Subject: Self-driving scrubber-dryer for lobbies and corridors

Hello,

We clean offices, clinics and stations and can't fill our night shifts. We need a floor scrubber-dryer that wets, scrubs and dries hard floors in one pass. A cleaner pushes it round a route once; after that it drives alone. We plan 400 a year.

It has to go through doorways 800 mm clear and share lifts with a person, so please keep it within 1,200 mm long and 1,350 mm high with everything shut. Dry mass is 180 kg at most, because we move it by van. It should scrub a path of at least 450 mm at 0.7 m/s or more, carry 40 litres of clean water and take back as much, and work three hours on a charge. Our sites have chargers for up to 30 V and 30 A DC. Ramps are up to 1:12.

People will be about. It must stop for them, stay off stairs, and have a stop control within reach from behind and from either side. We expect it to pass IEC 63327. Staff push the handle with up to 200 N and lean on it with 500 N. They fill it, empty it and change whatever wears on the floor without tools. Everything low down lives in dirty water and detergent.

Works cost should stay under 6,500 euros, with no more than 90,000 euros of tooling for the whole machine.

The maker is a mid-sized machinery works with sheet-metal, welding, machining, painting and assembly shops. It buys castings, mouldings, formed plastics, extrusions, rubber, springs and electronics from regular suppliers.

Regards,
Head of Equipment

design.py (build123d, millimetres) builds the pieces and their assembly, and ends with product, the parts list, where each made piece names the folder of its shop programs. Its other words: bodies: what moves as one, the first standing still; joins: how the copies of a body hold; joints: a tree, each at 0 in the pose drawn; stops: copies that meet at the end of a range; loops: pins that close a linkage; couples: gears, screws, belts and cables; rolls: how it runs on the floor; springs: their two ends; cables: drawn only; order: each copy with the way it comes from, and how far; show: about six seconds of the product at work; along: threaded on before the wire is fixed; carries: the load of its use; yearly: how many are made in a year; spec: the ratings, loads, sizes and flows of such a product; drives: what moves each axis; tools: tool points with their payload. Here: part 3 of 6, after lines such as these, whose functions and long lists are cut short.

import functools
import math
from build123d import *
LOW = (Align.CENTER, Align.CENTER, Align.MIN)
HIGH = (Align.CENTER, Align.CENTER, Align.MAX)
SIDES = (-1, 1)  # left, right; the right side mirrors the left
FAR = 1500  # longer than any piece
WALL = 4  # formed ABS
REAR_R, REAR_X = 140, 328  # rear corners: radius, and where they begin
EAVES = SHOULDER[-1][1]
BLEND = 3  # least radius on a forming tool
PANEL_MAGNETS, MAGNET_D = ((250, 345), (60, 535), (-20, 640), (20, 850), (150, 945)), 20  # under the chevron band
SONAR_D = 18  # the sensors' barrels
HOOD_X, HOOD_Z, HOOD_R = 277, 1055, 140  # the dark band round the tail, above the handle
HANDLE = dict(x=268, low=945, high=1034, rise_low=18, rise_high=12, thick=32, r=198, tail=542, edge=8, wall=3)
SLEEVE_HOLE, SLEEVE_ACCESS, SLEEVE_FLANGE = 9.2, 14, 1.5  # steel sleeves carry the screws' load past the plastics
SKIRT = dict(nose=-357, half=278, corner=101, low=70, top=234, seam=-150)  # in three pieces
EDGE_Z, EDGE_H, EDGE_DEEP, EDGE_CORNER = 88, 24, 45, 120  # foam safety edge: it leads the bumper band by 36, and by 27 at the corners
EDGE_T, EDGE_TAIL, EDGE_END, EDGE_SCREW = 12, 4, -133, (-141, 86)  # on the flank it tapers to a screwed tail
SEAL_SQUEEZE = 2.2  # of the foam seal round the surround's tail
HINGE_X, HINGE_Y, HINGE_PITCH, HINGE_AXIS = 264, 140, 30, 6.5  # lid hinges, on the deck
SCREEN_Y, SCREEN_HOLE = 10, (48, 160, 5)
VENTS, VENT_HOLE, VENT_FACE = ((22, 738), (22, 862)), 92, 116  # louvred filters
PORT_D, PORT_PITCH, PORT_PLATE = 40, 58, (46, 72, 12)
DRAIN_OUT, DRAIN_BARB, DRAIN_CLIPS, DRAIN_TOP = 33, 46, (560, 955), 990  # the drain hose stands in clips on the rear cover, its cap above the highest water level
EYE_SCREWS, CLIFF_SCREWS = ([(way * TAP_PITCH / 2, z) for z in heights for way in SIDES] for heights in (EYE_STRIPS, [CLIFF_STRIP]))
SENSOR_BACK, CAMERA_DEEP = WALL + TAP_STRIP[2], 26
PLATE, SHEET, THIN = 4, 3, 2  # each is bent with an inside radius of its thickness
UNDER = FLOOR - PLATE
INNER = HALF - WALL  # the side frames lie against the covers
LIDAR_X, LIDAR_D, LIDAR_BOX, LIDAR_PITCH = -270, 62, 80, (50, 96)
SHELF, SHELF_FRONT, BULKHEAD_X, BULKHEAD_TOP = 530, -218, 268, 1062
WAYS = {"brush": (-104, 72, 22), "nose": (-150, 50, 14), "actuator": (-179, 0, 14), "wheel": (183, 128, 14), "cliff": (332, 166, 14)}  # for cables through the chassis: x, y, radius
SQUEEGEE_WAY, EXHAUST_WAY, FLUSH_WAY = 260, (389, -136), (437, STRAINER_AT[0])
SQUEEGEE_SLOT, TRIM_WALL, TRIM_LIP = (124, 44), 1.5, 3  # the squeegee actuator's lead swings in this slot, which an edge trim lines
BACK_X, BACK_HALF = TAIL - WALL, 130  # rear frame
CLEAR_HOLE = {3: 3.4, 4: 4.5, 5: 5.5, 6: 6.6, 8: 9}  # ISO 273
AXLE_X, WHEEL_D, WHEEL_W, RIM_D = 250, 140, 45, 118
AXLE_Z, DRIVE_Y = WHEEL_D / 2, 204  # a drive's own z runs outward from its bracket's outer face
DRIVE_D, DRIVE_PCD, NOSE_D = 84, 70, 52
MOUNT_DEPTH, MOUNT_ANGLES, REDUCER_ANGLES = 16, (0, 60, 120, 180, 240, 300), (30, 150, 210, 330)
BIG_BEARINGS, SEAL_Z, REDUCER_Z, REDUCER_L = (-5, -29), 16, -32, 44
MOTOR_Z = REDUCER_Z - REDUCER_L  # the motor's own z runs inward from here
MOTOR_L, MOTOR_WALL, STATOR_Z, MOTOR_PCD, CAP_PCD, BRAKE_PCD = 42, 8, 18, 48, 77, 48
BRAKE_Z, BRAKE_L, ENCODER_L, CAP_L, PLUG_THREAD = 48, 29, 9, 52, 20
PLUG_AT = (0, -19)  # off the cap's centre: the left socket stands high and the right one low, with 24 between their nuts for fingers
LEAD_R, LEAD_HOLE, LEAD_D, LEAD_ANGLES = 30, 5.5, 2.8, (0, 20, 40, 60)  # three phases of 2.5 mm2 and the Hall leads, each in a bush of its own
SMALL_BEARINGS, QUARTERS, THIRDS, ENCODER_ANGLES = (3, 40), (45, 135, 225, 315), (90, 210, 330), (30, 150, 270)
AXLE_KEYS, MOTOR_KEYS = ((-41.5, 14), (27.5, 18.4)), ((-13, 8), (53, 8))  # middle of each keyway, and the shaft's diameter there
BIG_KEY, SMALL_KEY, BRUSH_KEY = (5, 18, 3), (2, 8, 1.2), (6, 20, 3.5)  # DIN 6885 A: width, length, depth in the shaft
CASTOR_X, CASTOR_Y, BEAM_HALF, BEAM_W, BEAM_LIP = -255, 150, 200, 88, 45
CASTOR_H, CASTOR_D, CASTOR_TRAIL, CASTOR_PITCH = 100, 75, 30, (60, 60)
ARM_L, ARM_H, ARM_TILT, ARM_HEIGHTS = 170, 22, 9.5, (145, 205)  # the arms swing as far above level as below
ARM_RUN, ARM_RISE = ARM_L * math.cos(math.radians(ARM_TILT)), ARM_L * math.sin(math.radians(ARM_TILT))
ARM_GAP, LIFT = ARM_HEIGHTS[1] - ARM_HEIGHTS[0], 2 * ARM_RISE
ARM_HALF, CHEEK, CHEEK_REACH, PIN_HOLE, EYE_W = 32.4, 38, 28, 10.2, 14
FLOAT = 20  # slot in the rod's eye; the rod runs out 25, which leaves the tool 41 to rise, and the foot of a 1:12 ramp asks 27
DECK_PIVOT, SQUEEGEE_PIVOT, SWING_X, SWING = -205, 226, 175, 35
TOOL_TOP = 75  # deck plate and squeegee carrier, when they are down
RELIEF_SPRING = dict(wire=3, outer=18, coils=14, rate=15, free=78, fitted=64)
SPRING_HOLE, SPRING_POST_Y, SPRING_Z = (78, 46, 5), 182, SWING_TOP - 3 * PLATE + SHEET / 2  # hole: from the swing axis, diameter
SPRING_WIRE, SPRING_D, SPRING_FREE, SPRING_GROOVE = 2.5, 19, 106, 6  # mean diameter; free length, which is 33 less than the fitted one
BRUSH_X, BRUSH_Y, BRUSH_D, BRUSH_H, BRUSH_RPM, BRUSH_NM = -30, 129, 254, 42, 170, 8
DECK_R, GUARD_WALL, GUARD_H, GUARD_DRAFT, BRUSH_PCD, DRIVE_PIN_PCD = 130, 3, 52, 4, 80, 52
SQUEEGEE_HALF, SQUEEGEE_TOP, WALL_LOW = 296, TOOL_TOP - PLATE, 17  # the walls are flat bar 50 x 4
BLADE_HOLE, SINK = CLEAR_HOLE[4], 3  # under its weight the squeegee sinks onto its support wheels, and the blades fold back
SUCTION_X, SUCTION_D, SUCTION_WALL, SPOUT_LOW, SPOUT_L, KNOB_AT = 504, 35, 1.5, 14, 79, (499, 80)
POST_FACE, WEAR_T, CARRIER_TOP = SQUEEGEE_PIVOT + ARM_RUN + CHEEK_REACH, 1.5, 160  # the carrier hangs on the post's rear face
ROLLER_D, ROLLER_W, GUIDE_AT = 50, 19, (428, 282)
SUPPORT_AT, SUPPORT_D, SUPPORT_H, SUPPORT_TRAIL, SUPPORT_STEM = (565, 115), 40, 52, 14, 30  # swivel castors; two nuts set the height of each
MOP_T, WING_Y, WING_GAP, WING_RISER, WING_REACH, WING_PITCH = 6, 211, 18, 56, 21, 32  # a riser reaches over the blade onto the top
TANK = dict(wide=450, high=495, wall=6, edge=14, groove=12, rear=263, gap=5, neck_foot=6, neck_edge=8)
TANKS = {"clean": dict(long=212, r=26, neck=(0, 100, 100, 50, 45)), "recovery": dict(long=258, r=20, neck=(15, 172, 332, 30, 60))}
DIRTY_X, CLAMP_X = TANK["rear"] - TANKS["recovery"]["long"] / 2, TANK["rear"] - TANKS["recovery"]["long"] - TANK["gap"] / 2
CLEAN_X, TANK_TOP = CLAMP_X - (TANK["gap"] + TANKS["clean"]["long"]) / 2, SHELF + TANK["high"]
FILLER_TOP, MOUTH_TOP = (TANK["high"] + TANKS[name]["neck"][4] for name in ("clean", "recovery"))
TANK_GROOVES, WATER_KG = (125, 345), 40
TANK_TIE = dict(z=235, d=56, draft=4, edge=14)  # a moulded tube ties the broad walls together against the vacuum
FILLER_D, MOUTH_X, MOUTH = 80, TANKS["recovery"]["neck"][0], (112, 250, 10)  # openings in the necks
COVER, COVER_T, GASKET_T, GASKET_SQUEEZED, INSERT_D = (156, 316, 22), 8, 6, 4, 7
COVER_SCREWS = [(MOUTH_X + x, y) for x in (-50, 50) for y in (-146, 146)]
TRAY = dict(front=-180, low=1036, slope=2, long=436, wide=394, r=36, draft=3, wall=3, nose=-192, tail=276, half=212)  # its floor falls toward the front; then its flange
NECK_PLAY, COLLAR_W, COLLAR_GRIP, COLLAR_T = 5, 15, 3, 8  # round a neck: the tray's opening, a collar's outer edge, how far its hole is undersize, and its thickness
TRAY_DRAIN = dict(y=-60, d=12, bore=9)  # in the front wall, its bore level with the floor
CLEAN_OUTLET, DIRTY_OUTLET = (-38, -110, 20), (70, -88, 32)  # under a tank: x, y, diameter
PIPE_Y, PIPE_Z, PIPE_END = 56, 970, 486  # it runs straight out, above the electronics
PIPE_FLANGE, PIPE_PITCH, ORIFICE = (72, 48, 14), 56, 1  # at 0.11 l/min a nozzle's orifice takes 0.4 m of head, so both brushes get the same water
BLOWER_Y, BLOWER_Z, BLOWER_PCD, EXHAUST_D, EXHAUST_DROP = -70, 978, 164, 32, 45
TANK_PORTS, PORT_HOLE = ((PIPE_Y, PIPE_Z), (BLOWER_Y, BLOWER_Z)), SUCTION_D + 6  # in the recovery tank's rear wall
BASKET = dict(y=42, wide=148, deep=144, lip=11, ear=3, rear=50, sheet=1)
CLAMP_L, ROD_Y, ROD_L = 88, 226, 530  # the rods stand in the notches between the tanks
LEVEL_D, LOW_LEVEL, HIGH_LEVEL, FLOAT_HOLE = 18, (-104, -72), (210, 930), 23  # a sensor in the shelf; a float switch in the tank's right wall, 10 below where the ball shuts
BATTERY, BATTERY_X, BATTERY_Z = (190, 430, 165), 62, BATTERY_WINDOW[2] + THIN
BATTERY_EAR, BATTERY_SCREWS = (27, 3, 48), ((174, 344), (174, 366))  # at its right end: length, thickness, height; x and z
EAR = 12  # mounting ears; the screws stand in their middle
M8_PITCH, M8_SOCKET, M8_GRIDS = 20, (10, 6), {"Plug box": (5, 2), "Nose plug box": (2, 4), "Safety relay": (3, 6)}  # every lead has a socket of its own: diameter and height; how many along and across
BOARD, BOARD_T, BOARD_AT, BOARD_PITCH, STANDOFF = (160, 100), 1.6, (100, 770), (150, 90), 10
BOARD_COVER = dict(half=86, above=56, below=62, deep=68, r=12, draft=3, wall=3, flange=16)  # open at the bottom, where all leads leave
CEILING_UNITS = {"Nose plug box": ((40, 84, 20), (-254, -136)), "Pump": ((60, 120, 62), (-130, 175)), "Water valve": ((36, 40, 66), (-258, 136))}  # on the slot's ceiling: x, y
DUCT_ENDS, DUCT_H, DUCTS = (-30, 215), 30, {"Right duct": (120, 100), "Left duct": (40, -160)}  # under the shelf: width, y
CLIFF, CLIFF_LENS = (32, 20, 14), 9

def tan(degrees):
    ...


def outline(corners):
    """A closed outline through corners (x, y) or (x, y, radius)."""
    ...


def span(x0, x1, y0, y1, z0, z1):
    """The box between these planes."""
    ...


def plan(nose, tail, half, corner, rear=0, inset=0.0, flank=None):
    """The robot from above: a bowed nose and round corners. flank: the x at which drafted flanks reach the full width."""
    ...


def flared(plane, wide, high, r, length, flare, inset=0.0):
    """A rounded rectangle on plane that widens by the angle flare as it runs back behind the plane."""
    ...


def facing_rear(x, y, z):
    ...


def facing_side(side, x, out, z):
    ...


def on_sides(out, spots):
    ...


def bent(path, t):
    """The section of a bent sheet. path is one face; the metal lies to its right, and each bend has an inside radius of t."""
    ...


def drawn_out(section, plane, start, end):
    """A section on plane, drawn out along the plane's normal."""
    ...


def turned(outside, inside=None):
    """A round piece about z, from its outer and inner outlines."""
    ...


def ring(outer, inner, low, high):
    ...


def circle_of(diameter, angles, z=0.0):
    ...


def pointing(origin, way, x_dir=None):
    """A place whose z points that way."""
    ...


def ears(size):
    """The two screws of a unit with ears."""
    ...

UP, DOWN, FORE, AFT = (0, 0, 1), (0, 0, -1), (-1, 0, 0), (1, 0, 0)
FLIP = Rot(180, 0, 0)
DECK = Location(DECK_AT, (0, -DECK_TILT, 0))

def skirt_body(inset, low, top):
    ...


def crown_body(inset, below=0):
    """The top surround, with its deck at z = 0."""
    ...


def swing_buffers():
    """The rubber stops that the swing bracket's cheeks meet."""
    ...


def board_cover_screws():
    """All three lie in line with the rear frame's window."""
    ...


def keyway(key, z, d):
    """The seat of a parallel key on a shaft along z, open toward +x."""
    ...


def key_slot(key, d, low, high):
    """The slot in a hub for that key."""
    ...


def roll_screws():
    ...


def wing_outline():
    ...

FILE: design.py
def make_mop_pad():
    with BuildPart() as pad:
        add(drawn_out(wing_outline(), Plane.XY, -MOP_T / 2, MOP_T / 2))
    return pad.part


# ================================================================ tanks, which stand on z = 0
def neck_outline(name, margin=0):
    x, long, wide, r, _ = TANKS[name]["neck"]
    with BuildSketch() as sketch:
        with Locations((x, 0)):
            if 2 * r == wide:
                Circle(r + margin)
            else:
                RectangleRounded(long + 2 * margin, wide + 2 * margin, r + margin)
    return sketch.sketch

@functools.cache
def tank_body(name, inset):
    t = TANK | TANKS[name]
    half, lean = t["long"] / 2 - inset, inset * tan(15)
    right = [(half, inset, t["r"] - inset)]
    for z in TANK_GROOVES:  # they stiffen the broad walls against the vacuum
        run = t["groove"] / tan(30)
        right += [(half, z - 14 - run - lean, 24 - inset), (half - t["groove"], z - 14 - lean, 18 + inset), (half - t["groove"], z + 14 + lean, 18 + inset), (half, z + 14 + run + lean, 24 - inset)]
    right.append((half, t["high"] - inset, t["r"] - inset))
    with BuildPart() as body:
        with BuildSketch(Plane.XZ):
            add(outline(right + [(-x, z, r) for x, z, r in right[::-1]]))
        extrude(amount=t["wide"] / 2 - inset, both=True)
        ends = body.faces().sort_by(Axis.Y)
        fillet(ends[0].edges() + ends[-1].edges(), t["edge"] - inset)
        tie, reach = TANK_TIE, t["long"] / 2 + 1
        waist = tie["d"] / 2 + inset
        with Locations(pointing((0, 0, tie["z"]), AFT)):
            add(turned([(waist + reach * tan(tie["draft"]), reach), (waist, 0), (waist + reach * tan(tie["draft"]), -reach)]), mode=Mode.SUBTRACT)
        fillet(body.edges(Select.NEW), tie["edge"] - inset)
        with BuildSketch(Plane.XY.offset(t["high"] - inset)):
            add(neck_outline(name, -inset))
        extrude(amount=t["neck"][4])
        fillet(body.faces().filter_by(Plane.XY).sort_by(Axis.Z)[-2].inner_wires()[0].edges(), t["neck_foot"] + inset)
        fillet(body.faces().sort_by(Axis.Z)[-1].edges(), t["neck_edge"] - inset)
    return body.part


def hollow_tank(name, outlet):
    with BuildPart() as tank:
        add(tank_body(name, 0))
        add(tank_body(name, TANK["wall"]), mode=Mode.SUBTRACT)
        with Locations((*outlet[:2], 0)):
            Cylinder(outlet[2] / 2, 4 * TANK["wall"], mode=Mode.SUBTRACT)
    return tank.part


def make_clean_tank():
    with BuildPart() as tank:
        add(hollow_tank("clean", CLEAN_OUTLET))
        with Locations((0, 0, FILLER_TOP)):
            Hole(FILLER_D / 2, 2 * TANK["wall"])
    return tank.part


def mouth_outline(margin=0):
    long, wide, r = MOUTH
    with BuildSketch() as sketch:
        with Locations((MOUTH_X, 0)):
            RectangleRounded(long + 2 * margin, wide + 2 * margin, r + margin)
    return sketch.sketch


def float_switch_plane():
    return facing_side(1, HIGH_LEVEL[0] - DIRTY_X, TANK["wide"] / 2, HIGH_LEVEL[1] - SHELF)


def make_recovery_tank():
    with BuildPart() as tank:
        add(hollow_tank("recovery", DIRTY_OUTLET))
        add(drawn_out(mouth_outline(), Plane.XY, MOUTH_TOP - 2 * TANK["wall"], MOUTH_TOP), mode=Mode.SUBTRACT)
        with Locations(Plane.XY.offset(MOUTH_TOP)), Locations(*COVER_SCREWS):
            Hole(INSERT_D / 2, TANK["wall"])
        with Locations(facing_rear(TANK["rear"] - DIRTY_X, 0, -SHELF)), Locations(*TANK_PORTS):
            Hole(PORT_HOLE / 2, TANK["wall"])
        with Locations(float_switch_plane()):
            Hole(FLOAT_HOLE / 2, TANK["wall"])
    return tank.part


def make_tank_gasket():
    with BuildPart() as gasket:
        with BuildSketch():
            with Locations((MOUTH_X, 0)):
                RectangleRounded(*COVER)
            add(mouth_outline(BASKET["lip"]), mode=Mode.SUBTRACT)
            with Locations(*COVER_SCREWS):
                Circle(2.75, mode=Mode.SUBTRACT)
        extrude(amount=GASKET_T)
    return gasket.part


def neck_collar(name):
    """Bonded on the spill tray's floor; it grips the neck from the side, at whatever height that stands."""
    with BuildPart() as collar:
        with BuildSketch():
            add(neck_outline(name, COLLAR_W))
            add(neck_outline(name, -COLLAR_GRIP), mode=Mode.SUBTRACT)
        extrude(amount=COLLAR_T)
    return collar.part


def make_filler_gasket():
    return neck_collar("clean")


def make_mouth_gasket():
    return neck_collar("recovery")


TRAY_AT = Location((0, 0, TRAY["low"] - TRAY["front"] * tan(TRAY["slope"])), (0, -TRAY["slope"], 0))  # the tray's own z = 0 is the underside of its floor
TRAY_TOP = Plane(TRAY_AT.inverse() * DECK).offset(-WALL)


def tray_body(inset):
    t = TRAY
    with BuildPart() as body:
        add(flared(Plane(Pos(t["front"] + t["long"] / 2, 0) * FLIP), t["long"], t["wide"], t["r"], 150, t["draft"], inset))
        fillet(body.faces().sort_by(Axis.Z)[0].edges(), BLEND + t["wall"] - inset)
    return body.part


def tray_openings():
    with BuildSketch() as sketch:
        for name, x in (("clean", CLEAN_X), ("recovery", DIRTY_X)):
            with Locations((x, 0)):
                add(neck_outline(name, NECK_PLAY))
    return sketch.sketch


def tray_drain():
    """On the outside of the tray's front wall, with x downward."""
    rise = TRAY["wall"] + TRAY_DRAIN["bore"] / 2
    return Plane(pointing((TRAY["front"] - rise * tan(TRAY["draft"]), TRAY_DRAIN["y"], rise), FORE, DOWN))


def make_spill_tray():
    """Bonded under the hatch; both necks stand above its floor, and what is spilt runs through its drain to the ground."""
    t = TRAY
    with BuildPart() as tray:
        add(span(t["nose"], t["tail"], -t["half"], t["half"], 0, FAR))
        split(bisect_by=TRAY_TOP.offset(-t["wall"]), keep=Keep.TOP)
        add(tray_body(0))
        split(bisect_by=TRAY_TOP, keep=Keep.BOTTOM)
        add(tray_body(t["wall"]), mode=Mode.SUBTRACT)
        extrude(tray_openings(), amount=t["wall"], mode=Mode.SUBTRACT)
        with Locations(tray_drain()):
            Cylinder(TRAY_DRAIN["d"] / 2, 4 * t["wall"], mode=Mode.SUBTRACT)
    return tray.part


def make_tank_cover():
    with BuildPart() as cover:
        with BuildSketch():
            with Locations((MOUTH_X, 0)):
                RectangleRounded(*COVER)
            with Locations(*COVER_SCREWS):
                Circle(2.75, mode=Mode.SUBTRACT)
        extrude(amount=COVER_T)
    return cover.part


def make_debris_basket():
    """It hangs by four ears in the tank's mouth, at z = 0; the dirty water comes in through a notch in its low rear wall and strikes the front one."""
    b, t = BASKET, BASKET["sheet"]
    half, wide, floor = MOUTH[0] / 2 - 1, b["wide"] / 2, -b["deep"]
    with BuildPart() as basket:
        add(drawn_out(bent([(wide, b["ear"]), (wide, floor), (-wide, floor), (-wide, b["ear"])], t), Plane.YZ, 3 * t - half, half - 3 * t))
        with Locations(*[(0, side * (wide - t / 2), 0) for side in SIDES]):
            Box(2 * (half + b["lip"]), t, b["ear"], align=LOW)
        add(drawn_out(bent([(half, floor + b["rear"]), (half, floor), (-half, floor), (-half, -b["ear"])], t), Plane.XZ, 3 * t - wide, wide - 3 * t))
        with BuildSketch(Plane.XY.offset(floor)):
            with GridLocations(44, 9, 2, 15):
                SlotOverall(38, 3)
        extrude(amount=t, mode=Mode.SUBTRACT)
        with BuildSketch(facing_rear(half, PIPE_Y - b["y"], PIPE_Z - SHELF - MOUTH_TOP)):
            SlotCenterPoint((0, b["rear"] / 2), (0, 0), SUCTION_D + 4)
        extrude(amount=-t, mode=Mode.SUBTRACT)
    return basket.part


def make_tank_clamp():
    """A flat bar across both tanks, drawn down by two rods; it rocks to suit their heights."""
    with BuildPart() as clamp:
        with BuildSketch():
            RectangleRounded(CLAMP_L, 2 * ROD_Y + 24, 10)
            with GridLocations(0, 2 * ROD_Y, 1, 2):
                Circle(CLEAR_HOLE[6] / 2, mode=Mode.SUBTRACT)
        extrude(amount=PLATE)
    return clamp.part


PIPE_START = DIRTY_X + MOUTH_X + MOUTH[0] / 2 + 6


def make_suction_pipe():
    with BuildPart() as pipe:
        with BuildSketch(Plane.YZ.offset(PIPE_START)):
            Circle(SUCTION_D / 2)
            Circle(SUCTION_D / 2 - SUCTION_WALL, mode=Mode.SUBTRACT)
        extrude(amount=PIPE_END - PIPE_START)
    return pipe.part


def make_pipe_flange():
    with BuildPart() as flange:
        with BuildSketch():
            RectangleRounded(*PIPE_FLANGE)
            Circle(SUCTION_D / 2 + 0.2, mode=Mode.SUBTRACT)
            with GridLocations(PIPE_PITCH, 0, 2, 1):
                Circle(CLEAR_HOLE[3] / 2, mode=Mode.SUBTRACT)
        extrude(amount=THIN)
    return flange.part


def make_controller_board():
    with BuildPart() as board:
        with BuildSketch():
            Rectangle(*BOARD)
            with GridLocations(*BOARD_PITCH, 2, 2):
                Circle(1.6, mode=Mode.SUBTRACT)
        extrude(amount=BOARD_T)
    return board.part


def board_cover_body(inset):
    """About the board's middle, on the bulkhead at z = 0; it runs on past the cover's open end."""
    c = BOARD_COVER
    with BuildPart() as body:
        add(flared(Plane((0, -20, c["deep"])), 2 * c["half"], 2 * (c["above"] + 20), c["r"], c["deep"] + inset, c["draft"], inset))
        fillet(body.faces().sort_by(Axis.Z)[-1].edges(), BLEND + c["wall"] - inset)
    return body.part


def make_board_cover():
    c = BOARD_COVER
    with BuildPart() as cover:
        add(span(-c["half"] - c["flange"], c["half"] + c["flange"] / 2, -c["below"], c["above"] + c["flange"], 0, c["wall"]))
        add(board_cover_body(0))
        add(board_cover_body(c["wall"]), mode=Mode.SUBTRACT)
        split(bisect_by=Plane.XZ.offset(c["below"]), keep=Keep.BOTTOM)
        with Locations(*[(y - BOARD_AT[0], z - BOARD_AT[1], c["wall"]) for y, z in board_cover_screws()]):
            Hole(CLEAR_HOLE[3] / 2, c["wall"])
    return cover.part


def hex_socket(across_flats, top, depth):
    with BuildPart() as socket:
        with BuildSketch(Plane.XY.offset(top)):
            RegularPolygon(across_flats / 2, 6, major_radius=False)
        extrude(amount=-depth)
    return socket.part


@functools.cache
def make_screw(name):
    """ISO 4762 socket cap, ISO 7380 button head or ISO 10642 countersunk, by its name."""
    standard, size = name.split(" M")
    d, length = map(int, size.split("x"))
    shank = [(d / 2, 0.12 * d - length), (0.38 * d, -length)]
    if standard == "ISO4762":
        r = {3: 5.5, 4: 7, 5: 8.5, 6: 10, 8: 13}[d] / 2
        head, key = [(0.9 * r, d), (r, 0.9 * d), (r, 0), (d / 2, 0)], {3: 2.5, 4: 3, 5: 4, 6: 5, 8: 6}[d]
    elif standard == "ISO7380":
        r = {3: 5.7, 4: 7.6, 5: 9.5, 6: 10.5, 8: 14}[d] / 2
        head, key = [(0.45 * r, 0.55 * d), (0.9 * r, 0.22 * d), (r, 0.08 * d), (r, 0), (d / 2, 0)], {3: 2, 4: 2.5, 5: 3, 6: 4, 8: 5}[d]
    else:
        head, key = [(1.12 * d, 0), (d / 2, -0.62 * d)], {4: 2.5, 5: 3}[d]
    with BuildPart() as screw:
        add(turned(head + shank))
        add(hex_socket(key, head[0][1], 0.4 * d), mode=Mode.SUBTRACT)
    return screw.part


def make_tapping_screw(length):
    """ISO 1479 ST4.2; a ratchet turns it through the side frame's window, beside the tanks."""
    with BuildPart() as screw:
        add(turned([(2.1, 0), (2.1, 3.4 - length), (0.4, -length)]))
        add(hex_socket(7, 3, 3))
    return screw.part


def make_nut(d, across_flats, high, collar=0.0):
    with BuildPart() as nut:
        add(hex_socket(across_flats, high, high))
        if collar:
            add(ring(0.9 * across_flats, d, high, high + collar))
        Hole(d / 2)
    return nut.part


NUTS = {5: (8, 4.7), 6: (10, 5.2), 8: (13, 6.8), 12: (18, 10.8)}  # ISO 4032: across flats, height


def make_plain_nut(d):
    return make_nut(d, *NUTS[d])


SQUARE_NUTS = {5: (9, 4.2), 6: (10, 5), 8: (14, 6.5)}  # DIN 928: side, height


def make_weld_nut(d):
    side, high = SQUARE_NUTS[d]
    with BuildPart() as nut:
        Box(side, side, high, align=LOW)
        chamfer(nut.edges().filter_by(Axis.Z), 0.1 * side)
        Hole(d / 2)
    return nut.part


def make_shoulder_screw(long):
    with BuildPart() as screw:
        add(turned([(6, long + 5.5), (6.5, long + 5), (6.5, long), (3.99, long), (3.99, 0), (3, 0), (3, -10.4), (2.4, -11)]))
        add(hex_socket(4, long + 5.5, 3), mode=Mode.SUBTRACT)
    return screw.part


def make_thumb_screw():
    return turned([(7.6, 9.5), (8, 9.1), (8, 6.4), (7.6, 6), (4, 6), (4, 0), (2, 0), (2, -9.5), (1.5, -10)])


def make_wing_screw():
    return turned([(9.6, 11.5), (10, 11.1), (10, 7.9), (9.6, 7.5), (5, 7.5), (5, 0), (2.5, 0), (2.5, -11.5), (1.9, -12)])


def make_roller_screw():
    """A guide roller turns on its shoulder, and a hand turns its knurled head."""
    return turned([(9.6, 30), (10, 29.6), (10, 20.4), (9.6, 20), (3.99, 20), (3.99, 0), (3, 0), (3, -10.4), (2.4, -11)])


def make_eye_bolt(length):
    """Its eye lies about y, and its shank points to -z."""
    with BuildPart() as bolt:
        add(turned([(5, -8), (5, 1 - length), (4, -length)]))
        with Locations(pointing((0, 0, 0), (0, 1, 0))):
            Cylinder(10, 12)
            Cylinder(5.02, 12, mode=Mode.SUBTRACT)
    return bolt.part


def make_spring_post():
    """Its stud rises from z = 0, and the spring's hook lies in the groove."""
    groove = SPRING_Z - UNDER
    with BuildPart() as post:
        add(turned([(2.4, 11), (3, 10.4), (3, 0), (5, 0), (5, groove + 2), (SPRING_GROOVE / 2, groove + 2), (SPRING_GROOVE / 2, groove - 2), (5, groove - 2), (5, groove - 5)]))
        add(hex_socket(4, groove - 2.5, 2.5), mode=Mode.SUBTRACT)
    return post.part


SPRING_ENDS = (SPRING_HOLE[1] + SPRING_HOLE[2] / 2 - SPRING_WIRE / 2 - 0.15, SPRING_POST_Y + SPRING_GROOVE / 2 + SPRING_WIRE / 2)  # y of the wire in each hook


def make_centring_spring():
    long, r = SPRING_ENDS[1] - SPRING_ENDS[0], SPRING_D / 2
    with BuildPart() as spring:
        add(ring(SPRING_D + SPRING_WIRE + 0.2, SPRING_D - SPRING_WIRE - 0.2, 2 * r - 2, long - 2 * r + 2))
        for end in (Plane.XZ, Plane((0, 0, long), x_dir=(0, 1, 0), z_dir=FORE)):
            with BuildLine(end) as hook:
                Line((r, 2 * r), (r, r))
                ThreePointArc((r, r), (0, 0), (-r, r))
            with BuildSketch(Plane(hook.wire() @ 0, z_dir=hook.wire() % 0)):
                Circle(SPRING_WIRE / 2)
            sweep(path=hook.line)
    return spring.part


def make_relief_spring():
    s = RELIEF_SPRING
    return ring(s["outer"], s["outer"] - 2 * s["wire"], 0, s["fitted"])


def make_key(key):
    """It lies in the keyway of a shaft along z, with its underside on x = 0."""
    width, length, _ = key
    with BuildPart() as bar:
        with BuildSketch(Plane((0, 0, 0), x_dir=UP, z_dir=AFT)):
            SlotOverall(length, width)
        extrude(amount=width)
    return bar.part


def make_inner_ring(size):
    return ring(size[0] + 0.32 * (size[1] - size[0]), size[0], 0, size[2])


def make_outer_ring(size):
    bore, outer, width = size
    inner = bore / 2 + 0.16 * (outer - bore) + 0.05
    return turned([(outer / 2, width), (outer / 2, 0)], [(outer / 2 - 0.14 * (outer - bore), width), (inner, width - 0.3), (inner, 0.3), (outer / 2 - 0.14 * (outer - bore), 0)])


def make_bush(bore, outer, length, flange, thick):
    """It is moulded 0.04 larger than its reamed seat."""
    r, foot = outer / 2 + 0.02, thick - length
    return turned([(flange / 2, thick), (flange / 2, 0), (r, 0), (r, foot + 0.8), (r - 0.3, foot)], [(bore / 2 + 0.02, thick), (bore / 2 + 0.02, foot)])


def make_hub_cap():
    """Two ribs, 0.4 proud of the wheel's bore, hold it."""
    return turned([(21.5, 53), (24, 51), (24, 49), (21.8, 49), (21.8, 47), (22.4, 47), (21.8, 45), (21.8, 44), (22.4, 44), (21.4, 42)], [(0, 50.6), (19.5, 50.6), (19.5, 42)])


def make_cover_magnet():
    return turned([(MAGNET_D / 2, WALL), (MAGNET_D / 2, 0)])


def make_circlip():
    with BuildPart() as clip:
        add(ring(13.4, 9.6, 0, 1))
        add(span(-1, 1, -8, 0, 0, 1), mode=Mode.SUBTRACT)
    return clip.part


def make_shaft_seal():
    return turned([(17.5, 0), (17.5, -6.5), (17, -7)], [(11, 0), (11, -3), (10, -5), (11, -6), (13, -6), (13, -2), (15.5, -2), (15.5, -7)])


def make_knob(d, high, stud, length):
    """A star grip with a stud."""
    with BuildPart() as knob:
        add(turned([(0.4 * d, high), (d / 2, 0.9 * high), (d / 2, 0.55 * high), (0.22 * d, 0.45 * high), (0.18 * d, 0), (stud / 2, 0), (stud / 2, -length)]))
        with PolarLocations(0.56 * d, 7):
            Cylinder(0.13 * d, high, align=LOW, mode=Mode.SUBTRACT)
    return knob.part


# ================================================================ bought units
def make_castor_plate():
    with BuildPart() as plate:
        with BuildSketch():
            RectangleRounded(80, 80, 6)
            with GridLocations(*CASTOR_PITCH, 2, 2):
                Circle(4.1, mode=Mode.SUBTRACT)
        extrude(amount=-2.5)
        add(turned([(18, -2.5), (23, -6.5), (5, -6.5), (5, -14.2), (7.4, -14.2), (5, -16.5)]))
    return plate.part


def make_castor_fork():
    axle = CASTOR_D / 2 - CASTOR_H
    with BuildPart() as fork:
        add(drawn_out(bent([(-18.5, axle - 12), (-18.5, -11.5), (18.5, -11.5), (18.5, axle - 12)], 2.5), Plane.YZ, -30, 45))
        with BuildSketch(Plane.XZ):
            add(outline([(-25, -11.5), (-25, -21), (CASTOR_TRAIL - 4, axle - 11, 9), (CASTOR_TRAIL + 14, axle - 6, 9), (25, -21), (25, -11.5)]))
        extrude(amount=20, both=True, mode=Mode.INTERSECT)
        add(turned([(23, -6.6), (25, -11.5)]))
        with Locations((0, 0, -10)):
            Cylinder(5.1, 9, mode=Mode.SUBTRACT)
        with Locations(pointing((CASTOR_TRAIL, 0, axle), (0, 1, 0))):
            Cylinder(4, 44)
    return fork.part


def make_castor_wheel():
    r = CASTOR_D / 2
    return turned([(9, 15.8), (9, 6), (25, 6), (28, 12.5), (r - 4, 12.5), (r, 8.5), (r, -8.5), (r - 4, -12.5), (28, -12.5), (25, -6), (9, -6), (9, -15.8)], [(4.1, 15.8), (4.1, -15.8)])


def make_support_stem():
    return turned([(4, SUPPORT_STEM), (5, SUPPORT_STEM - 1), (5, 0), (12, 0), (14, -4), (4, -4), (4, -8.7), (6, -8.7), (4, -10.5)])


def make_support_fork():
    axle = SUPPORT_D / 2 - SUPPORT_H
    with BuildPart() as fork:
        add(drawn_out(bent([(-11, axle - 8), (-11, -6.5), (11, -6.5), (11, axle - 8)], 2), Plane.YZ, -20, 30))
        with BuildSketch(Plane.XZ):
            add(outline([(-14, -6.5), (-14, -13), (SUPPORT_TRAIL - 4, axle - 7, 5), (SUPPORT_TRAIL + 9, axle - 5, 5), (14, -13), (14, -6.5)]))
        extrude(amount=12, both=True, mode=Mode.INTERSECT)
        add(turned([(13, -4.1), (13.5, -6.5)]))
        with Locations((0, 0, -6)):
            Cylinder(4.1, 6, mode=Mode.SUBTRACT)
        with Locations(pointing((SUPPORT_TRAIL, 0, axle), (0, 1, 0))):
            Cylinder(3, 25)
    return fork.part


def make_support_wheel():
    r = SUPPORT_D / 2
    return turned([(6, 8.8), (6, 8), (r - 3, 8), (r, 5), (r, -5), (r - 3, -8), (6, -8), (6, -8.8)], [(3.05, 8.8), (3.05, -8.8)])


def make_reducer_case():
    with BuildPart() as case:
        add(turned([(20.98, REDUCER_Z + 2.9), (20.98, REDUCER_Z), (DRIVE_D / 2, REDUCER_Z), (DRIVE_D / 2, MOTOR_Z)],
                   [(18, REDUCER_Z + 2.9), (18, -54.5), (8, -54.5), (8, MOTOR_Z + 3), (20, MOTOR_Z + 3), (20, MOTOR_Z)]))
        with Locations(*circle_of(DRIVE_PCD, REDUCER_ANGLES, REDUCER_Z)):
            Cylinder(2.5, 12, align=HIGH, mode=Mode.SUBTRACT)
        with Locations(*circle_of(MOTOR_PCD, QUARTERS, MOTOR_Z)):
            Cylinder(2, 11, align=LOW, mode=Mode.SUBTRACT)
    return case.part


def keyed_sleeve(outer, key, d, low, high):
    with BuildPart() as sleeve:
        add(ring(outer, d, low, high))
        add(key_slot(key, d, low, high), mode=Mode.SUBTRACT)
    return sleeve.part


def make_reducer_output():
    return keyed_sleeve(35.9, BIG_KEY, AXLE_KEYS[0][1], -54.4, REDUCER_Z)


def make_reducer_input():
    return keyed_sleeve(15.9, SMALL_KEY, MOTOR_KEYS[0][1], 4, 21.2)


def make_stator():
    z = STATOR_Z
    with BuildPart() as stator:
        add(turned([(32, z + 15), (33, z + 14), (33, z + 10), (35, z + 10), (35, z), (33, z), (33, z - 4), (32, z - 5)],
                   [(28, z + 15), (26.8, z + 14), (26.8, z + 10), (25.5, z + 10), (25.5, z), (26.8, z), (26.8, z - 4), (28.5, z - 5)]))
        with Locations((0, 0, z + 15), (0, 0, z - 5)), PolarLocations(30, 18, 10):  # between the coils
            Box(8, 1, 7.5, mode=Mode.SUBTRACT)
        with Locations(*circle_of(2 * LEAD_R, LEAD_ANGLES, z + 15)):
            Cylinder(LEAD_D / 2, 4, align=LOW)
    return stator.part


def make_rotor():
    with BuildPart() as rotor:
        add(ring(49.8, 40, STATOR_Z - 2, STATOR_Z + 12))
        with Locations((0, 0, STATOR_Z + 5)), PolarLocations(24.9, 20):  # between the magnets
            Box(5, 0.5, 14, mode=Mode.SUBTRACT)
    return rotor.part


def make_brake_body():
    with BuildPart() as body:
        add(ring(56, 15, BRAKE_Z + 5.1, BRAKE_Z + BRAKE_L))
        with Locations(*circle_of(BRAKE_PCD, THIRDS, BRAKE_Z)):
            Cylinder(2.75, 6, align=LOW)
            Cylinder(1.6, BRAKE_L, align=LOW, mode=Mode.SUBTRACT)
        with Locations(*circle_of(BRAKE_PCD, ENCODER_ANGLES, BRAKE_Z + BRAKE_L)):
            Cylinder(1.5, 8, align=HIGH, mode=Mode.SUBTRACT)
    return body.part


def make_brake_disc():
    with BuildPart() as disc:
        add(keyed_sleeve(14, SMALL_KEY, MOTOR_KEYS[1][1], BRAKE_Z + 0.05, BRAKE_Z + 10))
        add(ring(40.5, 14, BRAKE_Z + 0.05, BRAKE_Z + 5))
    return disc.part


def make_encoder_body():
    z = BRAKE_Z + BRAKE_L
    with BuildPart() as body:
        add(ring(56, 21, z, z + ENCODER_L))
        with Locations(*circle_of(BRAKE_PCD, ENCODER_ANGLES, z)):
            Cylinder(1.6, ENCODER_L, align=LOW, mode=Mode.SUBTRACT)
        with Locations(*circle_of(BRAKE_PCD + 2, THIRDS, z)):  # room for the heads of the brake's screws
            Cylinder(4.5, ENCODER_L, align=LOW, mode=Mode.SUBTRACT)
    return body.part


def make_encoder_ring():
    return ring(20, 8, BRAKE_Z + BRAKE_L + 1, BRAKE_Z + BRAKE_L + ENCODER_L - 1)


SOCKET_H, SOCKET_L = 13.5, 56


def make_drive_plug():
    """An angled socket in the motor cap; its mouth looks to the front."""
    with BuildPart() as plug:
        add(turned([(12.5, 27), (13.5, 26), (13.5, 0), (PLUG_THREAD / 2, 0), (PLUG_THREAD / 2, -8)]))
        with Locations(pointing((0, 0, SOCKET_H), FORE)):
            Cylinder(12, SOCKET_L, align=LOW)
    return plug.part


def make_actuator_case():
    """From its rear eye along x."""
    with BuildPart() as case:
        with Locations(pointing((0, 0, 0), AFT)):
            add(turned([(12, 140), (17, 134), (17, 18), (15, 16)], [(8.1, 140), (8.1, 60), (0, 60), (0, 16)]))
        with BuildSketch(Plane.XZ):
            add(outline([(17, -10), (17, 10), (-10, 10, 10), (-10, -10, 10)]))
            Circle(5.05, mode=Mode.SUBTRACT)
        extrude(amount=EYE_W / 2, both=True)
    return case.part


def make_actuator_rod():
    """Its eye is a slot, so that it only pulls and the tool floats on the floor."""
    with BuildPart() as rod:
        with Locations(pointing((-FLOAT - 8, 0, 0), FORE)):
            Cylinder(8, 80, align=LOW)
        with BuildSketch(Plane.XZ):
            add(outline([(-FLOAT - 9, 10), (-FLOAT - 9, -10), (10, -10, 10), (10, 10, 10)]))
            with Locations((-FLOAT / 2, 0)):
                SlotCenterToCenter(FLOAT, 10.1, mode=Mode.SUBTRACT)
        extrude(amount=EYE_W / 2, both=True)
    return rod.part


BRUSH_MOTOR_H = 108


def make_brush_motor_case():
    with BuildPart() as case:
        add(turned([(44, BRUSH_MOTOR_H), (50, BRUSH_MOTOR_H - 6), (50, 52), (54, 50), (54, 0), (25, 0), (25, -PLATE)], [(0, 30), (12.6, 30), (12.6, -PLATE)]))
        with Locations((0, 0, 78)), PolarLocations(50, 20, 9):  # cooling ribs
            Box(7, 3, 44)
        with Locations(*circle_of(BRUSH_PCD, QUARTERS)):
            Cylinder(3, 14, align=LOW, mode=Mode.SUBTRACT)
    return case.part


def make_brush_motor_shaft():
    with BuildPart() as shaft:
        add(turned([(12.5, 29.9), (12.5, -5), (9.99, -5), (9.99, -32.5)], [(0, -13), (4, -13), (4, -32.5)]))
        add(keyway(BRUSH_KEY, -19, 20), mode=Mode.SUBTRACT)
    return shaft.part


def make_disc_brush():
    with BuildPart() as brush:
        add(turned([(BRUSH_D / 2 - 12, BRUSH_H), (BRUSH_D / 2 - 6, BRUSH_H - 6), (BRUSH_D / 2 - 6, 28)], [(17, BRUSH_H), (17, 28)]))
        for radius, count in ((BRUSH_D / 2 - 13, 26), (BRUSH_D / 2 - 62, 15)):  # bundles of bristles
            with PolarLocations(radius, count):
                Cone(13, 7, 28, align=LOW)
        with Locations((0, 0, BRUSH_H)):
            Hole(35, 2)
        with Locations(*circle_of(DRIVE_PIN_PCD, THIRDS, BRUSH_H)):
            Hole(4.15)
        with Locations((0, 0, BRUSH_H)), PolarLocations(88, 8):  # the water runs through
            Hole(6)
    return brush.part


def make_brush_ring():
    with BuildPart() as disc:
        add(ring(70, 34, BRUSH_H - 2, BRUSH_H))
        with Locations(*circle_of(DRIVE_PIN_PCD, THIRDS, BRUSH_H)):
            Hole(4.15)
    return disc.part


def make_hose_tail(thread, barb, collar, into, orifice=0):
    """A fitting whose spigot goes down into a wall at z = 0, with a barb that rises."""
    bore = min(barb, thread) / 2 - 1.5
    return turned([(barb / 2 - 0.5, 26), (barb / 2 + 0.5, 21), (barb / 2, 21), (barb / 2, 6), (collar / 2, 6), (collar / 2, 0), (thread / 2, 0), (thread / 2, -into)],
                  [(bore, 26), *([(bore, 3 - into), (orifice / 2, 1.5 - into), (orifice / 2, -into)] if orifice else [(bore, -into)])])


def make_elbow(outer, bore, first, radius, last):
    """It rises from z = 0 and turns toward +x."""
    with BuildPart() as elbow:
        with BuildLine(Plane.XZ) as path:
            FilletPolyline((0, 0), (0, first + radius), (radius + last, first + radius), radius=radius)
        with BuildSketch():
            Circle(outer / 2)
            Circle(bore / 2, mode=Mode.SUBTRACT)
        sweep(path=path.line)
    return elbow.part


TRAY_ELBOW = dict(outer=TRAY_DRAIN["d"] - 0.1, bore=TRAY_DRAIN["bore"], first=42, radius=10, last=24)


def make_float_switch():
    """It passes the tank's wall along -z, in its seal."""
    with BuildPart() as switch:
        add(turned([(5, 24), (8, 22), (8, 6), (15, 6), (15, 3), (8, 3), (8, -TANK["wall"] - 6), (6, -14), (6, -30), (8, -32), (8, -72), (6, -74)]))
        add(hex_socket(24, 10, 7))
    return switch.part


def make_switch_seal():
    """Its bore is smaller than the float switch, which presses it against the hole."""
    r, wall = FLOAT_HOLE / 2, TANK["wall"]
    return turned([(r + 4, 3), (r + 4, 0), (r, 0), (r, -wall), (r + 1, -wall), (r - 1, -wall - 4)], [(8, 3), (7.4, 1), (7.4, -wall - 4)])


def make_hose_clip():
    """A C for the drain hose, on a foot at z = 0."""
    centre = DRAIN_OUT - WALL
    with BuildPart() as clip:
        add(span(-14, 14, -14, 14, 0, 2))
        with BuildSketch(Plane.XZ):
            with Locations((0, centre)):
                Circle(17.5)
            Rectangle(10, centre, align=(Align.CENTER, Align.MIN))
            with Locations((0, centre)):
                Circle(15, mode=Mode.SUBTRACT)
                Rectangle(25, 20, align=(Align.CENTER, Align.MIN), mode=Mode.SUBTRACT)
        extrude(amount=8, both=True)
    return clip.part


def make_vent():
    """Louvres that shed water down and outward, on z = 0; two barbs catch behind the cover."""
    half, inner = VENT_HOLE / 2 - 0.2, VENT_HOLE / 2 - 1.7
    with BuildPart() as vent:
        for size, r, amount in ((VENT_FACE, 8, 6), (2 * half, 4, -12)):
            with BuildSketch():
                RectangleRounded(size, size, r)
                RectangleRounded(2 * inner, 2 * inner, 2.5, mode=Mode.SUBTRACT)
            extrude(amount=amount)
        with Locations((0, 0, 0.5)), GridLocations(0, 9, 1, 9):
            Box(2 * inner + 1, 1.2, 13, rotation=(45, 0, 0))
        for side in SIDES:
            add(drawn_out(outline([(side * half, -WALL), (side * (half + 0.8), -WALL), (side * half, -WALL - 5)]), Plane.XZ, -10, 10))
    return vent.part


def make_duct(name):
    wide = DUCTS[name][0]
    with BuildPart() as duct:
        add(span(*DUCT_ENDS, -wide / 2, wide / 2, -DUCT_H, 0))
        add(span(*DUCT_ENDS, 1.5 - wide / 2, wide / 2 - 1.5, 1.5 - DUCT_H, -1.5), mode=Mode.SUBTRACT)
    return duct.part


def make_tail_seal():
    """It fills the gap between the top surround and the header round the tail, and is drawn into the header by what it is squeezed."""
    half, tail = INNER + SEAL_SQUEEZE, BACK_X + SEAL_SQUEEZE
    with BuildPart() as seal:
        with BuildSketch(Plane.XY.offset(EAVES - 16)):
            add(outline([(HOOD_X, -half), (tail, -half, tail - REAR_X), (tail, half, tail - REAR_X), (HOOD_X, half)]))
        extrude(amount=8)
        add(DECK * crown_body(0), mode=Mode.SUBTRACT)
    return seal.part


def make_filler_cap():
    r = FILLER_D / 2
    with BuildPart() as cap:
        add(turned([(r + 4, 8), (r + 8, 4), (r + 8, 0), (r, 0), (r, -TANK["wall"] - 1), (r + 0.9, -TANK["wall"] - 2), (r - 2, -14)], [(1.5, 8), (1.5, 4), (r - 5, 4), (r - 5, -14)]))
        add(span(-30, 30, 6, 16, 8, 20))  # grip
    return cap.part


def make_float_valve():
    """Its spigot passes the tank's wall toward +x, from x = 0; the ball rises in the cage and shuts the blower off."""
    tip, head, seat = 26, -46, 20  # x of the spigot's end and of the head's axis; radius of the ball's seat
    with BuildPart() as valve:
        with Locations(pointing((0, 0, 0), AFT)):
            add(turned([(SUCTION_D / 2 - 1, tip), (SUCTION_D / 2, tip - 2), (SUCTION_D / 2, -4), (24, -4), (24, -8), (SUCTION_D / 2, -8), (SUCTION_D / 2, head)]))
        with Locations((head, 0, 0)):
            Cylinder(seat + 2, 2 * seat, mode=Mode.SUBTRACT)  # the spigot ends in the head's wall, clear of the seated ball
            add(turned([(20, 24), (24, 20), (24, -18), (32, -21), (32, -103), (28, -108)], [(0, 20), (seat, 20), (seat, -22), (30, -24), (30, -104), (0, -104), (0, -108)]))
            with Locations((0, 0, -62)), PolarLocations(31, 12):
                Box(6, 9, 64, mode=Mode.SUBTRACT)
            with Locations((0, 0, -80)):
                Sphere(24.2)
            with Locations(pointing((0, 0, 0), AFT)):
                Cylinder(SUCTION_D / 2 - 2, tip - head, align=LOW, mode=Mode.SUBTRACT)
    return valve.part


def make_barrel_sensor(reach):
    """It looks along -z, and stands so far out of its lock nut."""
    with BuildPart() as sensor:
        add(turned([(7, 34), (LEVEL_D / 2, 32), (LEVEL_D / 2, -reach)]))
        add(hex_socket(24, 5, 5))
    return sensor.part


def make_pipe_grommet():
    """Its bore is smaller than the pipe, which presses it against the hole."""
    r, wall = SUCTION_D / 2, TANK["wall"]
    return turned([(r + 8, 3), (r + 8, 0), (r + 3, 0), (r + 3, -wall), (r + 4, -wall), (r + 2, -wall - 4)], [(r, 3), (r - 0.6, 1), (r - 0.6, -wall - 4)])


def make_cable_grommet(way):
    """For a way through the chassis plate, whose top is at z = 0."""
    r = WAYS[way][2]
    return turned([(r + 1.5, 2), (r + 3, 0), (r, 0), (r, -PLATE), (r + 1.5, -PLATE), (r, -PLATE - 2)], [(r - 1, 2), (r - 2, 1), (r - 2, -PLATE - 1), (r - 1, -PLATE - 2)])


def make_edge_trim():
    """A U-section round the slot in the chassis plate, whose top is at z = 0."""
    outer, inner = ([size + 2 * margin for size in SQUEEGEE_SLOT] for margin in (TRIM_LIP, -TRIM_WALL))
    with BuildPart() as trim:
        with BuildSketch(Plane.XY.offset(TRIM_WALL)):
            SlotOverall(*outer, rotation=90)
            SlotOverall(*inner, rotation=90, mode=Mode.SUBTRACT)
        extrude(amount=-PLATE - 2 * TRIM_WALL)
        fillet(trim.edges().filter_by(Plane.XY), 1)
        with BuildSketch():
            SlotOverall(*outer, rotation=90)
            SlotOverall(*SQUEEGEE_SLOT, rotation=90, mode=Mode.SUBTRACT)
        extrude(amount=-PLATE, mode=Mode.SUBTRACT)
    return trim.part


def make_blower():
    with BuildPart() as blower:
        with BuildSketch():
            RectangleRounded(136, 136, 10)
            with Locations(*circle_of(BLOWER_PCD, QUARTERS)):
                Circle(2.75, mode=Mode.SUBTRACT)
        extrude(amount=4)
        add(turned([(38, 150), (44, 144), (44, 74), (64, 72), (70, 66), (70, 4)]))
        duct, reach = EXHAUST_WAY[1] - BLOWER_Y, EXHAUST_WAY[0] - BULKHEAD_X - SHEET  # the wet air leaves downward
        with Locations((duct, 0, 30)):
            Cylinder(EXHAUST_D / 2 + 3, reach - 10, align=LOW)
        with Locations(pointing((duct, 0, reach), (0, -1, 0))):
            Cylinder(EXHAUST_D / 2, EXHAUST_DROP, align=LOW)
            Cylinder(EXHAUST_D / 2 - 2, EXHAUST_DROP, align=LOW, mode=Mode.SUBTRACT)
        Cylinder(PORT_HOLE / 2, TANK["wall"], align=LOW, mode=Mode.SUBTRACT)  # the inlet takes a wall seal
        with Locations((0, 0, TANK["wall"])):
            Cylinder(PORT_HOLE / 2 + 3, 14, align=LOW, mode=Mode.SUBTRACT)
    return blower.part


def make_unit(size, ribs=0, screw=3):
    """A boxed unit on z = 0, with an ear at each end of its length."""
    length, width, height = size
    with BuildPart() as unit:
        with BuildSketch():
            RectangleRounded(length + 2 * EAR, min(width, 24), 3)
            with Locations(*ears(size)):
                Circle(CLEAR_HOLE[screw] / 2, mode=Mode.SUBTRACT)
        extrude(amount=2)
        with BuildSketch():
            RectangleRounded(length, width, 4)
        extrude(amount=height)
        if ribs:
            with Locations((0, 0, height)), GridLocations((length - 16) / ribs, 0, ribs, 1):
                Box(4, width - 44, 10, mode=Mode.SUBTRACT)
    return unit.part


def make_socket_unit(size, grid):
    with BuildPart() as unit:
        add(make_unit(size))
        with Locations((0, 0, size[2])), GridLocations(M8_PITCH, M8_PITCH, *grid):
            Cylinder(M8_SOCKET[0] / 2, M8_SOCKET[1], align=LOW)
    return unit.part


def make_cliff_sensor():
    with BuildPart() as sensor:
        add(make_unit(CLIFF, screw=4))
        with Locations(pointing((-CLIFF[0] / 2, 0, CLIFF_LENS), FORE)):
            Cylinder(4, 1, align=LOW)
    return sensor.part


def make_round_unit(size, screw=3):
    """A valve coil or contactor can on a block with ears."""
    length, width, height = size
    with BuildPart() as unit:
        add(make_unit((length, width, 0.45 * height), screw=screw))
        Cylinder(min(length, width) / 2 - 1, height, align=LOW)
        fillet(unit.edges().group_by(Axis.Z)[-1], 3)
    return unit.part

def make_pump():
    length, width, height = CEILING_UNITS["Pump"][0]
    with BuildPart() as pump:
        add(make_unit((length, width, 8)))
        add(span(-length / 2, length / 2, -width / 2, -width / 2 + 42, 8, height))  # diaphragm head
        with Locations(pointing((0, width / 2, 33), (0, -1, 0))):
            Cylinder(26, width - 42, align=LOW)
    return pump.part


BATTERY_POSTS, TERMINALS_X = {"plus": 400, "minus": 435, "charge": 470}, 125  # on its right end, under rubber boots: heights, x


def make_battery():
    length, width, height = BATTERY
    reach, thick, high = BATTERY_EAR
    with BuildPart() as battery:
        with BuildSketch():
            RectangleRounded(length, width, 8)
        extrude(amount=height)
        chamfer(battery.edges().group_by(Axis.Z)[-1], 3)
        add(span(length / 2 - 40, length / 2 + reach, width / 2, width / 2 + thick, 6, high + 2))
        with Locations(*[facing_side(1, x - BATTERY_X, width / 2 + thick, z - BATTERY_Z) for x, z in BATTERY_SCREWS]):
            Hole(CLEAR_HOLE[6] / 2, thick)
        with Locations(*[facing_side(1, TERMINALS_X - BATTERY_X, width / 2, z - BATTERY_Z) for z in BATTERY_POSTS.values()]):
            Cylinder(12, 18, align=LOW)
        add(drawn_out(bent([(-70, width / 2), (-70, width / 2 + 30), (10, width / 2 + 30), (10, width / 2)], 4), Plane.XY, 70, 90))  # grip
    return battery.part


def make_lidar():
    """It hangs head down through the slot's ceiling, at z = 0."""
    with BuildPart() as lidar:
        with BuildSketch():
            RectangleRounded(LIDAR_PITCH[0] + 12, LIDAR_PITCH[1] + 12, 6)
            with GridLocations(*LIDAR_PITCH, 2, 2):
                Circle(CLEAR_HOLE[3] / 2, mode=Mode.SUBTRACT)
        extrude(amount=2)
        with BuildSketch():
            RectangleRounded(LIDAR_BOX, LIDAR_BOX, 12)
        extrude(amount=44)
        add(turned([(LIDAR_D / 2, 0), (LIDAR_D / 2, -12), (LIDAR_D / 2 - 4, -42), (LIDAR_D / 2 - 8, -46)]))
    return lidar.part


def make_depth_camera():
    """It looks along +z, through the opening between its screws."""
    with BuildPart() as camera:
        with BuildSketch():
            RectangleRounded(80, 58, 10)
        extrude(amount=-CAMERA_DEEP)
        with Locations((-24, 0), (0, 0), (24, 0)):
            Cylinder(8, 2, align=LOW)
        with Locations(*EYE_SCREWS):
            Hole(CLEAR_HOLE[3] / 2)
    return camera.part


SONAR_L = 22


def make_sonar(length, width):
    with BuildPart() as sonar:
        with BuildSketch():
            RectangleRounded(length, width, width / 2 - 0.5)
        extrude(amount=2.5)
        chamfer(sonar.edges().group_by(Axis.Z)[-1], 1)
        Cylinder(SONAR_D / 2 - 0.05, SONAR_L, align=HIGH)
    return sonar.part


def make_safety_edge():
    tail, seam = SKIRT["half"] + EDGE_TAIL, SKIRT["seam"]
    with BuildPart() as edge:
        with BuildSketch(Plane.XY.offset(EDGE_Z)):
            add(plan(SKIRT["nose"] - EDGE_DEEP, 0, SKIRT["half"] + EDGE_T, EDGE_CORNER, flank=seam))
        extrude(amount=EDGE_H / 2, both=True)
        fillet(edge.edges().filter_by(Axis.Z, reverse=True), EDGE_H / 3)
        right = [(seam - 90, tail + EDGE_T), (seam, tail), (EDGE_END, tail)]
        add(drawn_out(outline([(-FAR, FAR), *right, *[(x, -y) for x, y in right[::-1]], (-FAR, -FAR)]), Plane.XY, 0, 2 * EDGE_Z), mode=Mode.INTERSECT)
        add(skirt_body(0, 0, 2 * EDGE_Z) & span(-FAR, seam, -FAR, FAR, 0, FAR), mode=Mode.SUBTRACT)
        add(span(seam, 0, -SKIRT["half"], SKIRT["half"], 0, FAR), mode=Mode.SUBTRACT)
        with Locations(*on_sides(tail, [EDGE_SCREW])):
            Hole(2.25, 2 * EDGE_TAIL)
    return edge.part


def make_handle_sleeve():
    r, long = SLEEVE_HOLE / 2 - 0.1, WALL + HANDLE["wall"]
    return turned([(r + 2, long + SLEEVE_FLANGE), (r + 2, long), (r, long), (r, 0.5), (r - 0.5, 0)], [(3.2, long + SLEEVE_FLANGE), (3.2, 0)])


def make_stop_body():
    return turned([(13.6, 7), (14.75, 6), (14.75, 0), (11, 0), (11, -13)])


def make_stop_head():
    return turned([(6, 23), (11.5, 21.5), (14, 18), (14, 13), (13, 12), (9, 12), (9, 7)])


def make_stop_contacts():
    with BuildPart() as contacts:
        add(span(-14.75, 14.75, -14.75, 14.75, -19, -13))
        with Locations((0, 0, -33)), GridLocations(10, 0, 2, 1):
            Box(9.7, 38, 28)
    return contacts.part


def make_push_button():
    return turned([(6, 4), (9, 2.5), (9, 0), (8, 0), (8, -26)])


def make_touchscreen():
    wide, long, r = SCREEN_HOLE
    with BuildPart() as screen:
        for grow, amount in ((8, 1.5), (-0.6, -16)):
            with BuildSketch():
                RectangleRounded(wide + grow, long + grow, r + grow / 2)
            extrude(amount=amount)
    return screen.part


def hinge_leaf(way, low, high):
    """A leaf toward that way in x, whose barrel reaches from low to high along the pin."""
    with BuildPart() as leaf:
        add(drawn_out(outline([(way * 6.8, -25), (way * 25, -25, 3), (way * 25, 25, 3), (way * 6.8, 25)]), Plane.XY, 0, 6))
        add(span(min(0, way * 7), max(0, way * 7), low, high, 0, 6))
        with Locations(pointing((0, low, HINGE_AXIS), (0, 1, 0))):
            Cylinder(HINGE_AXIS, high - low, align=LOW)
        with Locations(pointing((0, 0, HINGE_AXIS), (0, 1, 0))):  # the friction pin is fast in the fixed leaf
            Cylinder(3 if way > 0 else 3.02, 49, mode=Mode.ADD if way > 0 else Mode.SUBTRACT)
        with Locations((way * HINGE_PITCH / 2, 0, 6)), GridLocations(0, HINGE_PITCH, 1, 2):
            if way > 0:
                CounterSinkHole(2.65, 5.6, counter_sink_angle=90)
            else:
                Hole(2.5)
    return leaf.part


def make_port(outside, inside):
    """A unit that two screws hold on the rear frame, at z = 0: its outlines outside and inside."""
    with BuildPart() as port:
        with BuildSketch():
            RectangleRounded(*PORT_PLATE)
            with GridLocations(0, PORT_PITCH, 1, 2):
                Circle(2.25, mode=Mode.SUBTRACT)
        extrude(amount=2)
        add(turned(outside + inside))
        with Locations((0, 0, outside[0][1])):  # handle, or flap
            Box(8, 36, 8, align=LOW)
    return port.part


def make_drain_cock():
    """The hose's barb points along x."""
    with BuildPart() as cock:
        add(make_port([(14, DRAIN_OUT + 15), (17, DRAIN_OUT + 13), (17, 2)], [(PORT_D / 2, 2), (PORT_D / 2, -26), (12.5, -26), (12.5, -46)]))
        with Locations(pointing((0, 0, DRAIN_OUT), AFT)):
            Cylinder(12.5, DRAIN_BARB, align=LOW)
            Cylinder(10, DRAIN_BARB, align=LOW, mode=Mode.SUBTRACT)
        with Locations((0, 0, -46)):
            Cylinder(10.5, 46 + DRAIN_OUT + 11, align=LOW, mode=Mode.SUBTRACT)
    return cock.part


def make_strainer():
    """The bowl unscrews by hand outside the rear cover; the ring behind it turns the cock to run, shut or flush the tank."""
    with BuildPart() as strainer:
        add(make_port([(15, 46), (18, 43), (18, 16), (21, 16), (21, 2)], [(PORT_D / 2, 2), (PORT_D / 2, -42)]))
        with Locations((0, 0, 6)), PolarLocations(21, 12, 15):
            Cylinder(2, 10, align=LOW, mode=Mode.SUBTRACT)
    return strainer.part


def make_isolator():
    return make_port([(13, 10), (16, 8), (16, 2)], [(PORT_D / 2, 2), (PORT_D / 2, -36)])


def make_charge_socket():
    return make_port([(18, 6), (20, 4)], [(PORT_D / 2, -28)])


# ================================================================ where each copy stands
def at(places, piece):
    return [(place.location if isinstance(place, Plane) else place) * piece for place in places]


def within(frames, *places):
    """These places, given in each of the frames."""
    return [frame * (place if isinstance(place, Location) else Pos(*place)) for frame in frames for place in places]


def keyed(key, seats):
    return [Pos(d / 2 - key[2], 0, z) for z, d in seats]


DRIVES = [pointing((AXLE_X, side * DRIVE_Y, AXLE_Z), (0, side, 0)) for side in SIDES]
MOTORS = within(DRIVES, Pos(0, 0, MOTOR_Z) * FLIP)
DRIVE_PLUGS = within(MOTORS, (*PLUG_AT, BRAKE_Z + CAP_L))
CASTORS = [Pos(CASTOR_X, side * CASTOR_Y, CASTOR_H) for side in SIDES]
CASTOR_AXLES = within(CASTORS, pointing((CASTOR_TRAIL, 0, CASTOR_D / 2 - CASTOR_H), (0, 1, 0)))
LIFTS = ((DECK_PIVOT, 1), (SQUEEGEE_PIVOT, -1))
ARMS = [Location((x, 0, z), (0, -up * ARM_TILT, 0)) * turn for x, up in LIFTS for z, turn in zip(ARM_HEIGHTS, (Pos(ARM_L) * Rot(0, 0, 180), Pos()))]
PIN_SPOTS = [(x + far * ARM_RUN, 0, z + far * up * ARM_RISE) for x, up in LIFTS for far in (0, 1) for z in ARM_HEIGHTS]  # front low, front high, rear low, rear high
PINS = [pointing(spot, (0, 1, 0)) for spot in PIN_SPOTS]
DIAGONALS = [(Vector(PIN_SPOTS[k + 2]) - Vector(PIN_SPOTS[k + 1])).normalized() for k in (0, 4)]
CASES, RODS = ([Plane(PIN_SPOTS[k + end], x_dir=way, z_dir=way.cross(Vector(0, 1, 0))).location for k, way in zip((0, 4), DIAGONALS)] for end in (1, 2))
DECK_Z = TOOL_TOP + LIFT
BRUSH_DECK = Pos(BRUSH_X, 0, DECK_Z)
BRUSH_MOTORS = within([BRUSH_DECK], (0, -BRUSH_Y), (0, BRUSH_Y))
BRUSH_HUBS = within(BRUSH_MOTORS, (0, 0, BRUSH_H - TOOL_TOP))
BUFFERS = [Pos(*spot, UNDER) for spot in swing_buffers()]
ROLLER_NUTS = [Pos(GUIDE_AT[0], side * GUIDE_AT[1], SQUEEGEE_TOP) for side in SIDES]
ROLLER_AXLES = within(ROLLER_NUTS, (0, 0, SQUARE_NUTS[6][1]))
SUPPORTS = [Pos(SUPPORT_AT[0], side * SUPPORT_AT[1], SINK + SUPPORT_H) for side in SIDES]
SUPPORT_AXLES = within(SUPPORTS, pointing((SUPPORT_TRAIL, 0, SUPPORT_D / 2 - SUPPORT_H), (0, 1, 0)))
ROLL_SCREWS = [facing_rear(POST_FACE, *spot).location for spot in roll_screws()]
PITCH_BOLT = pointing(PIN_SPOTS[7], FORE, UP)
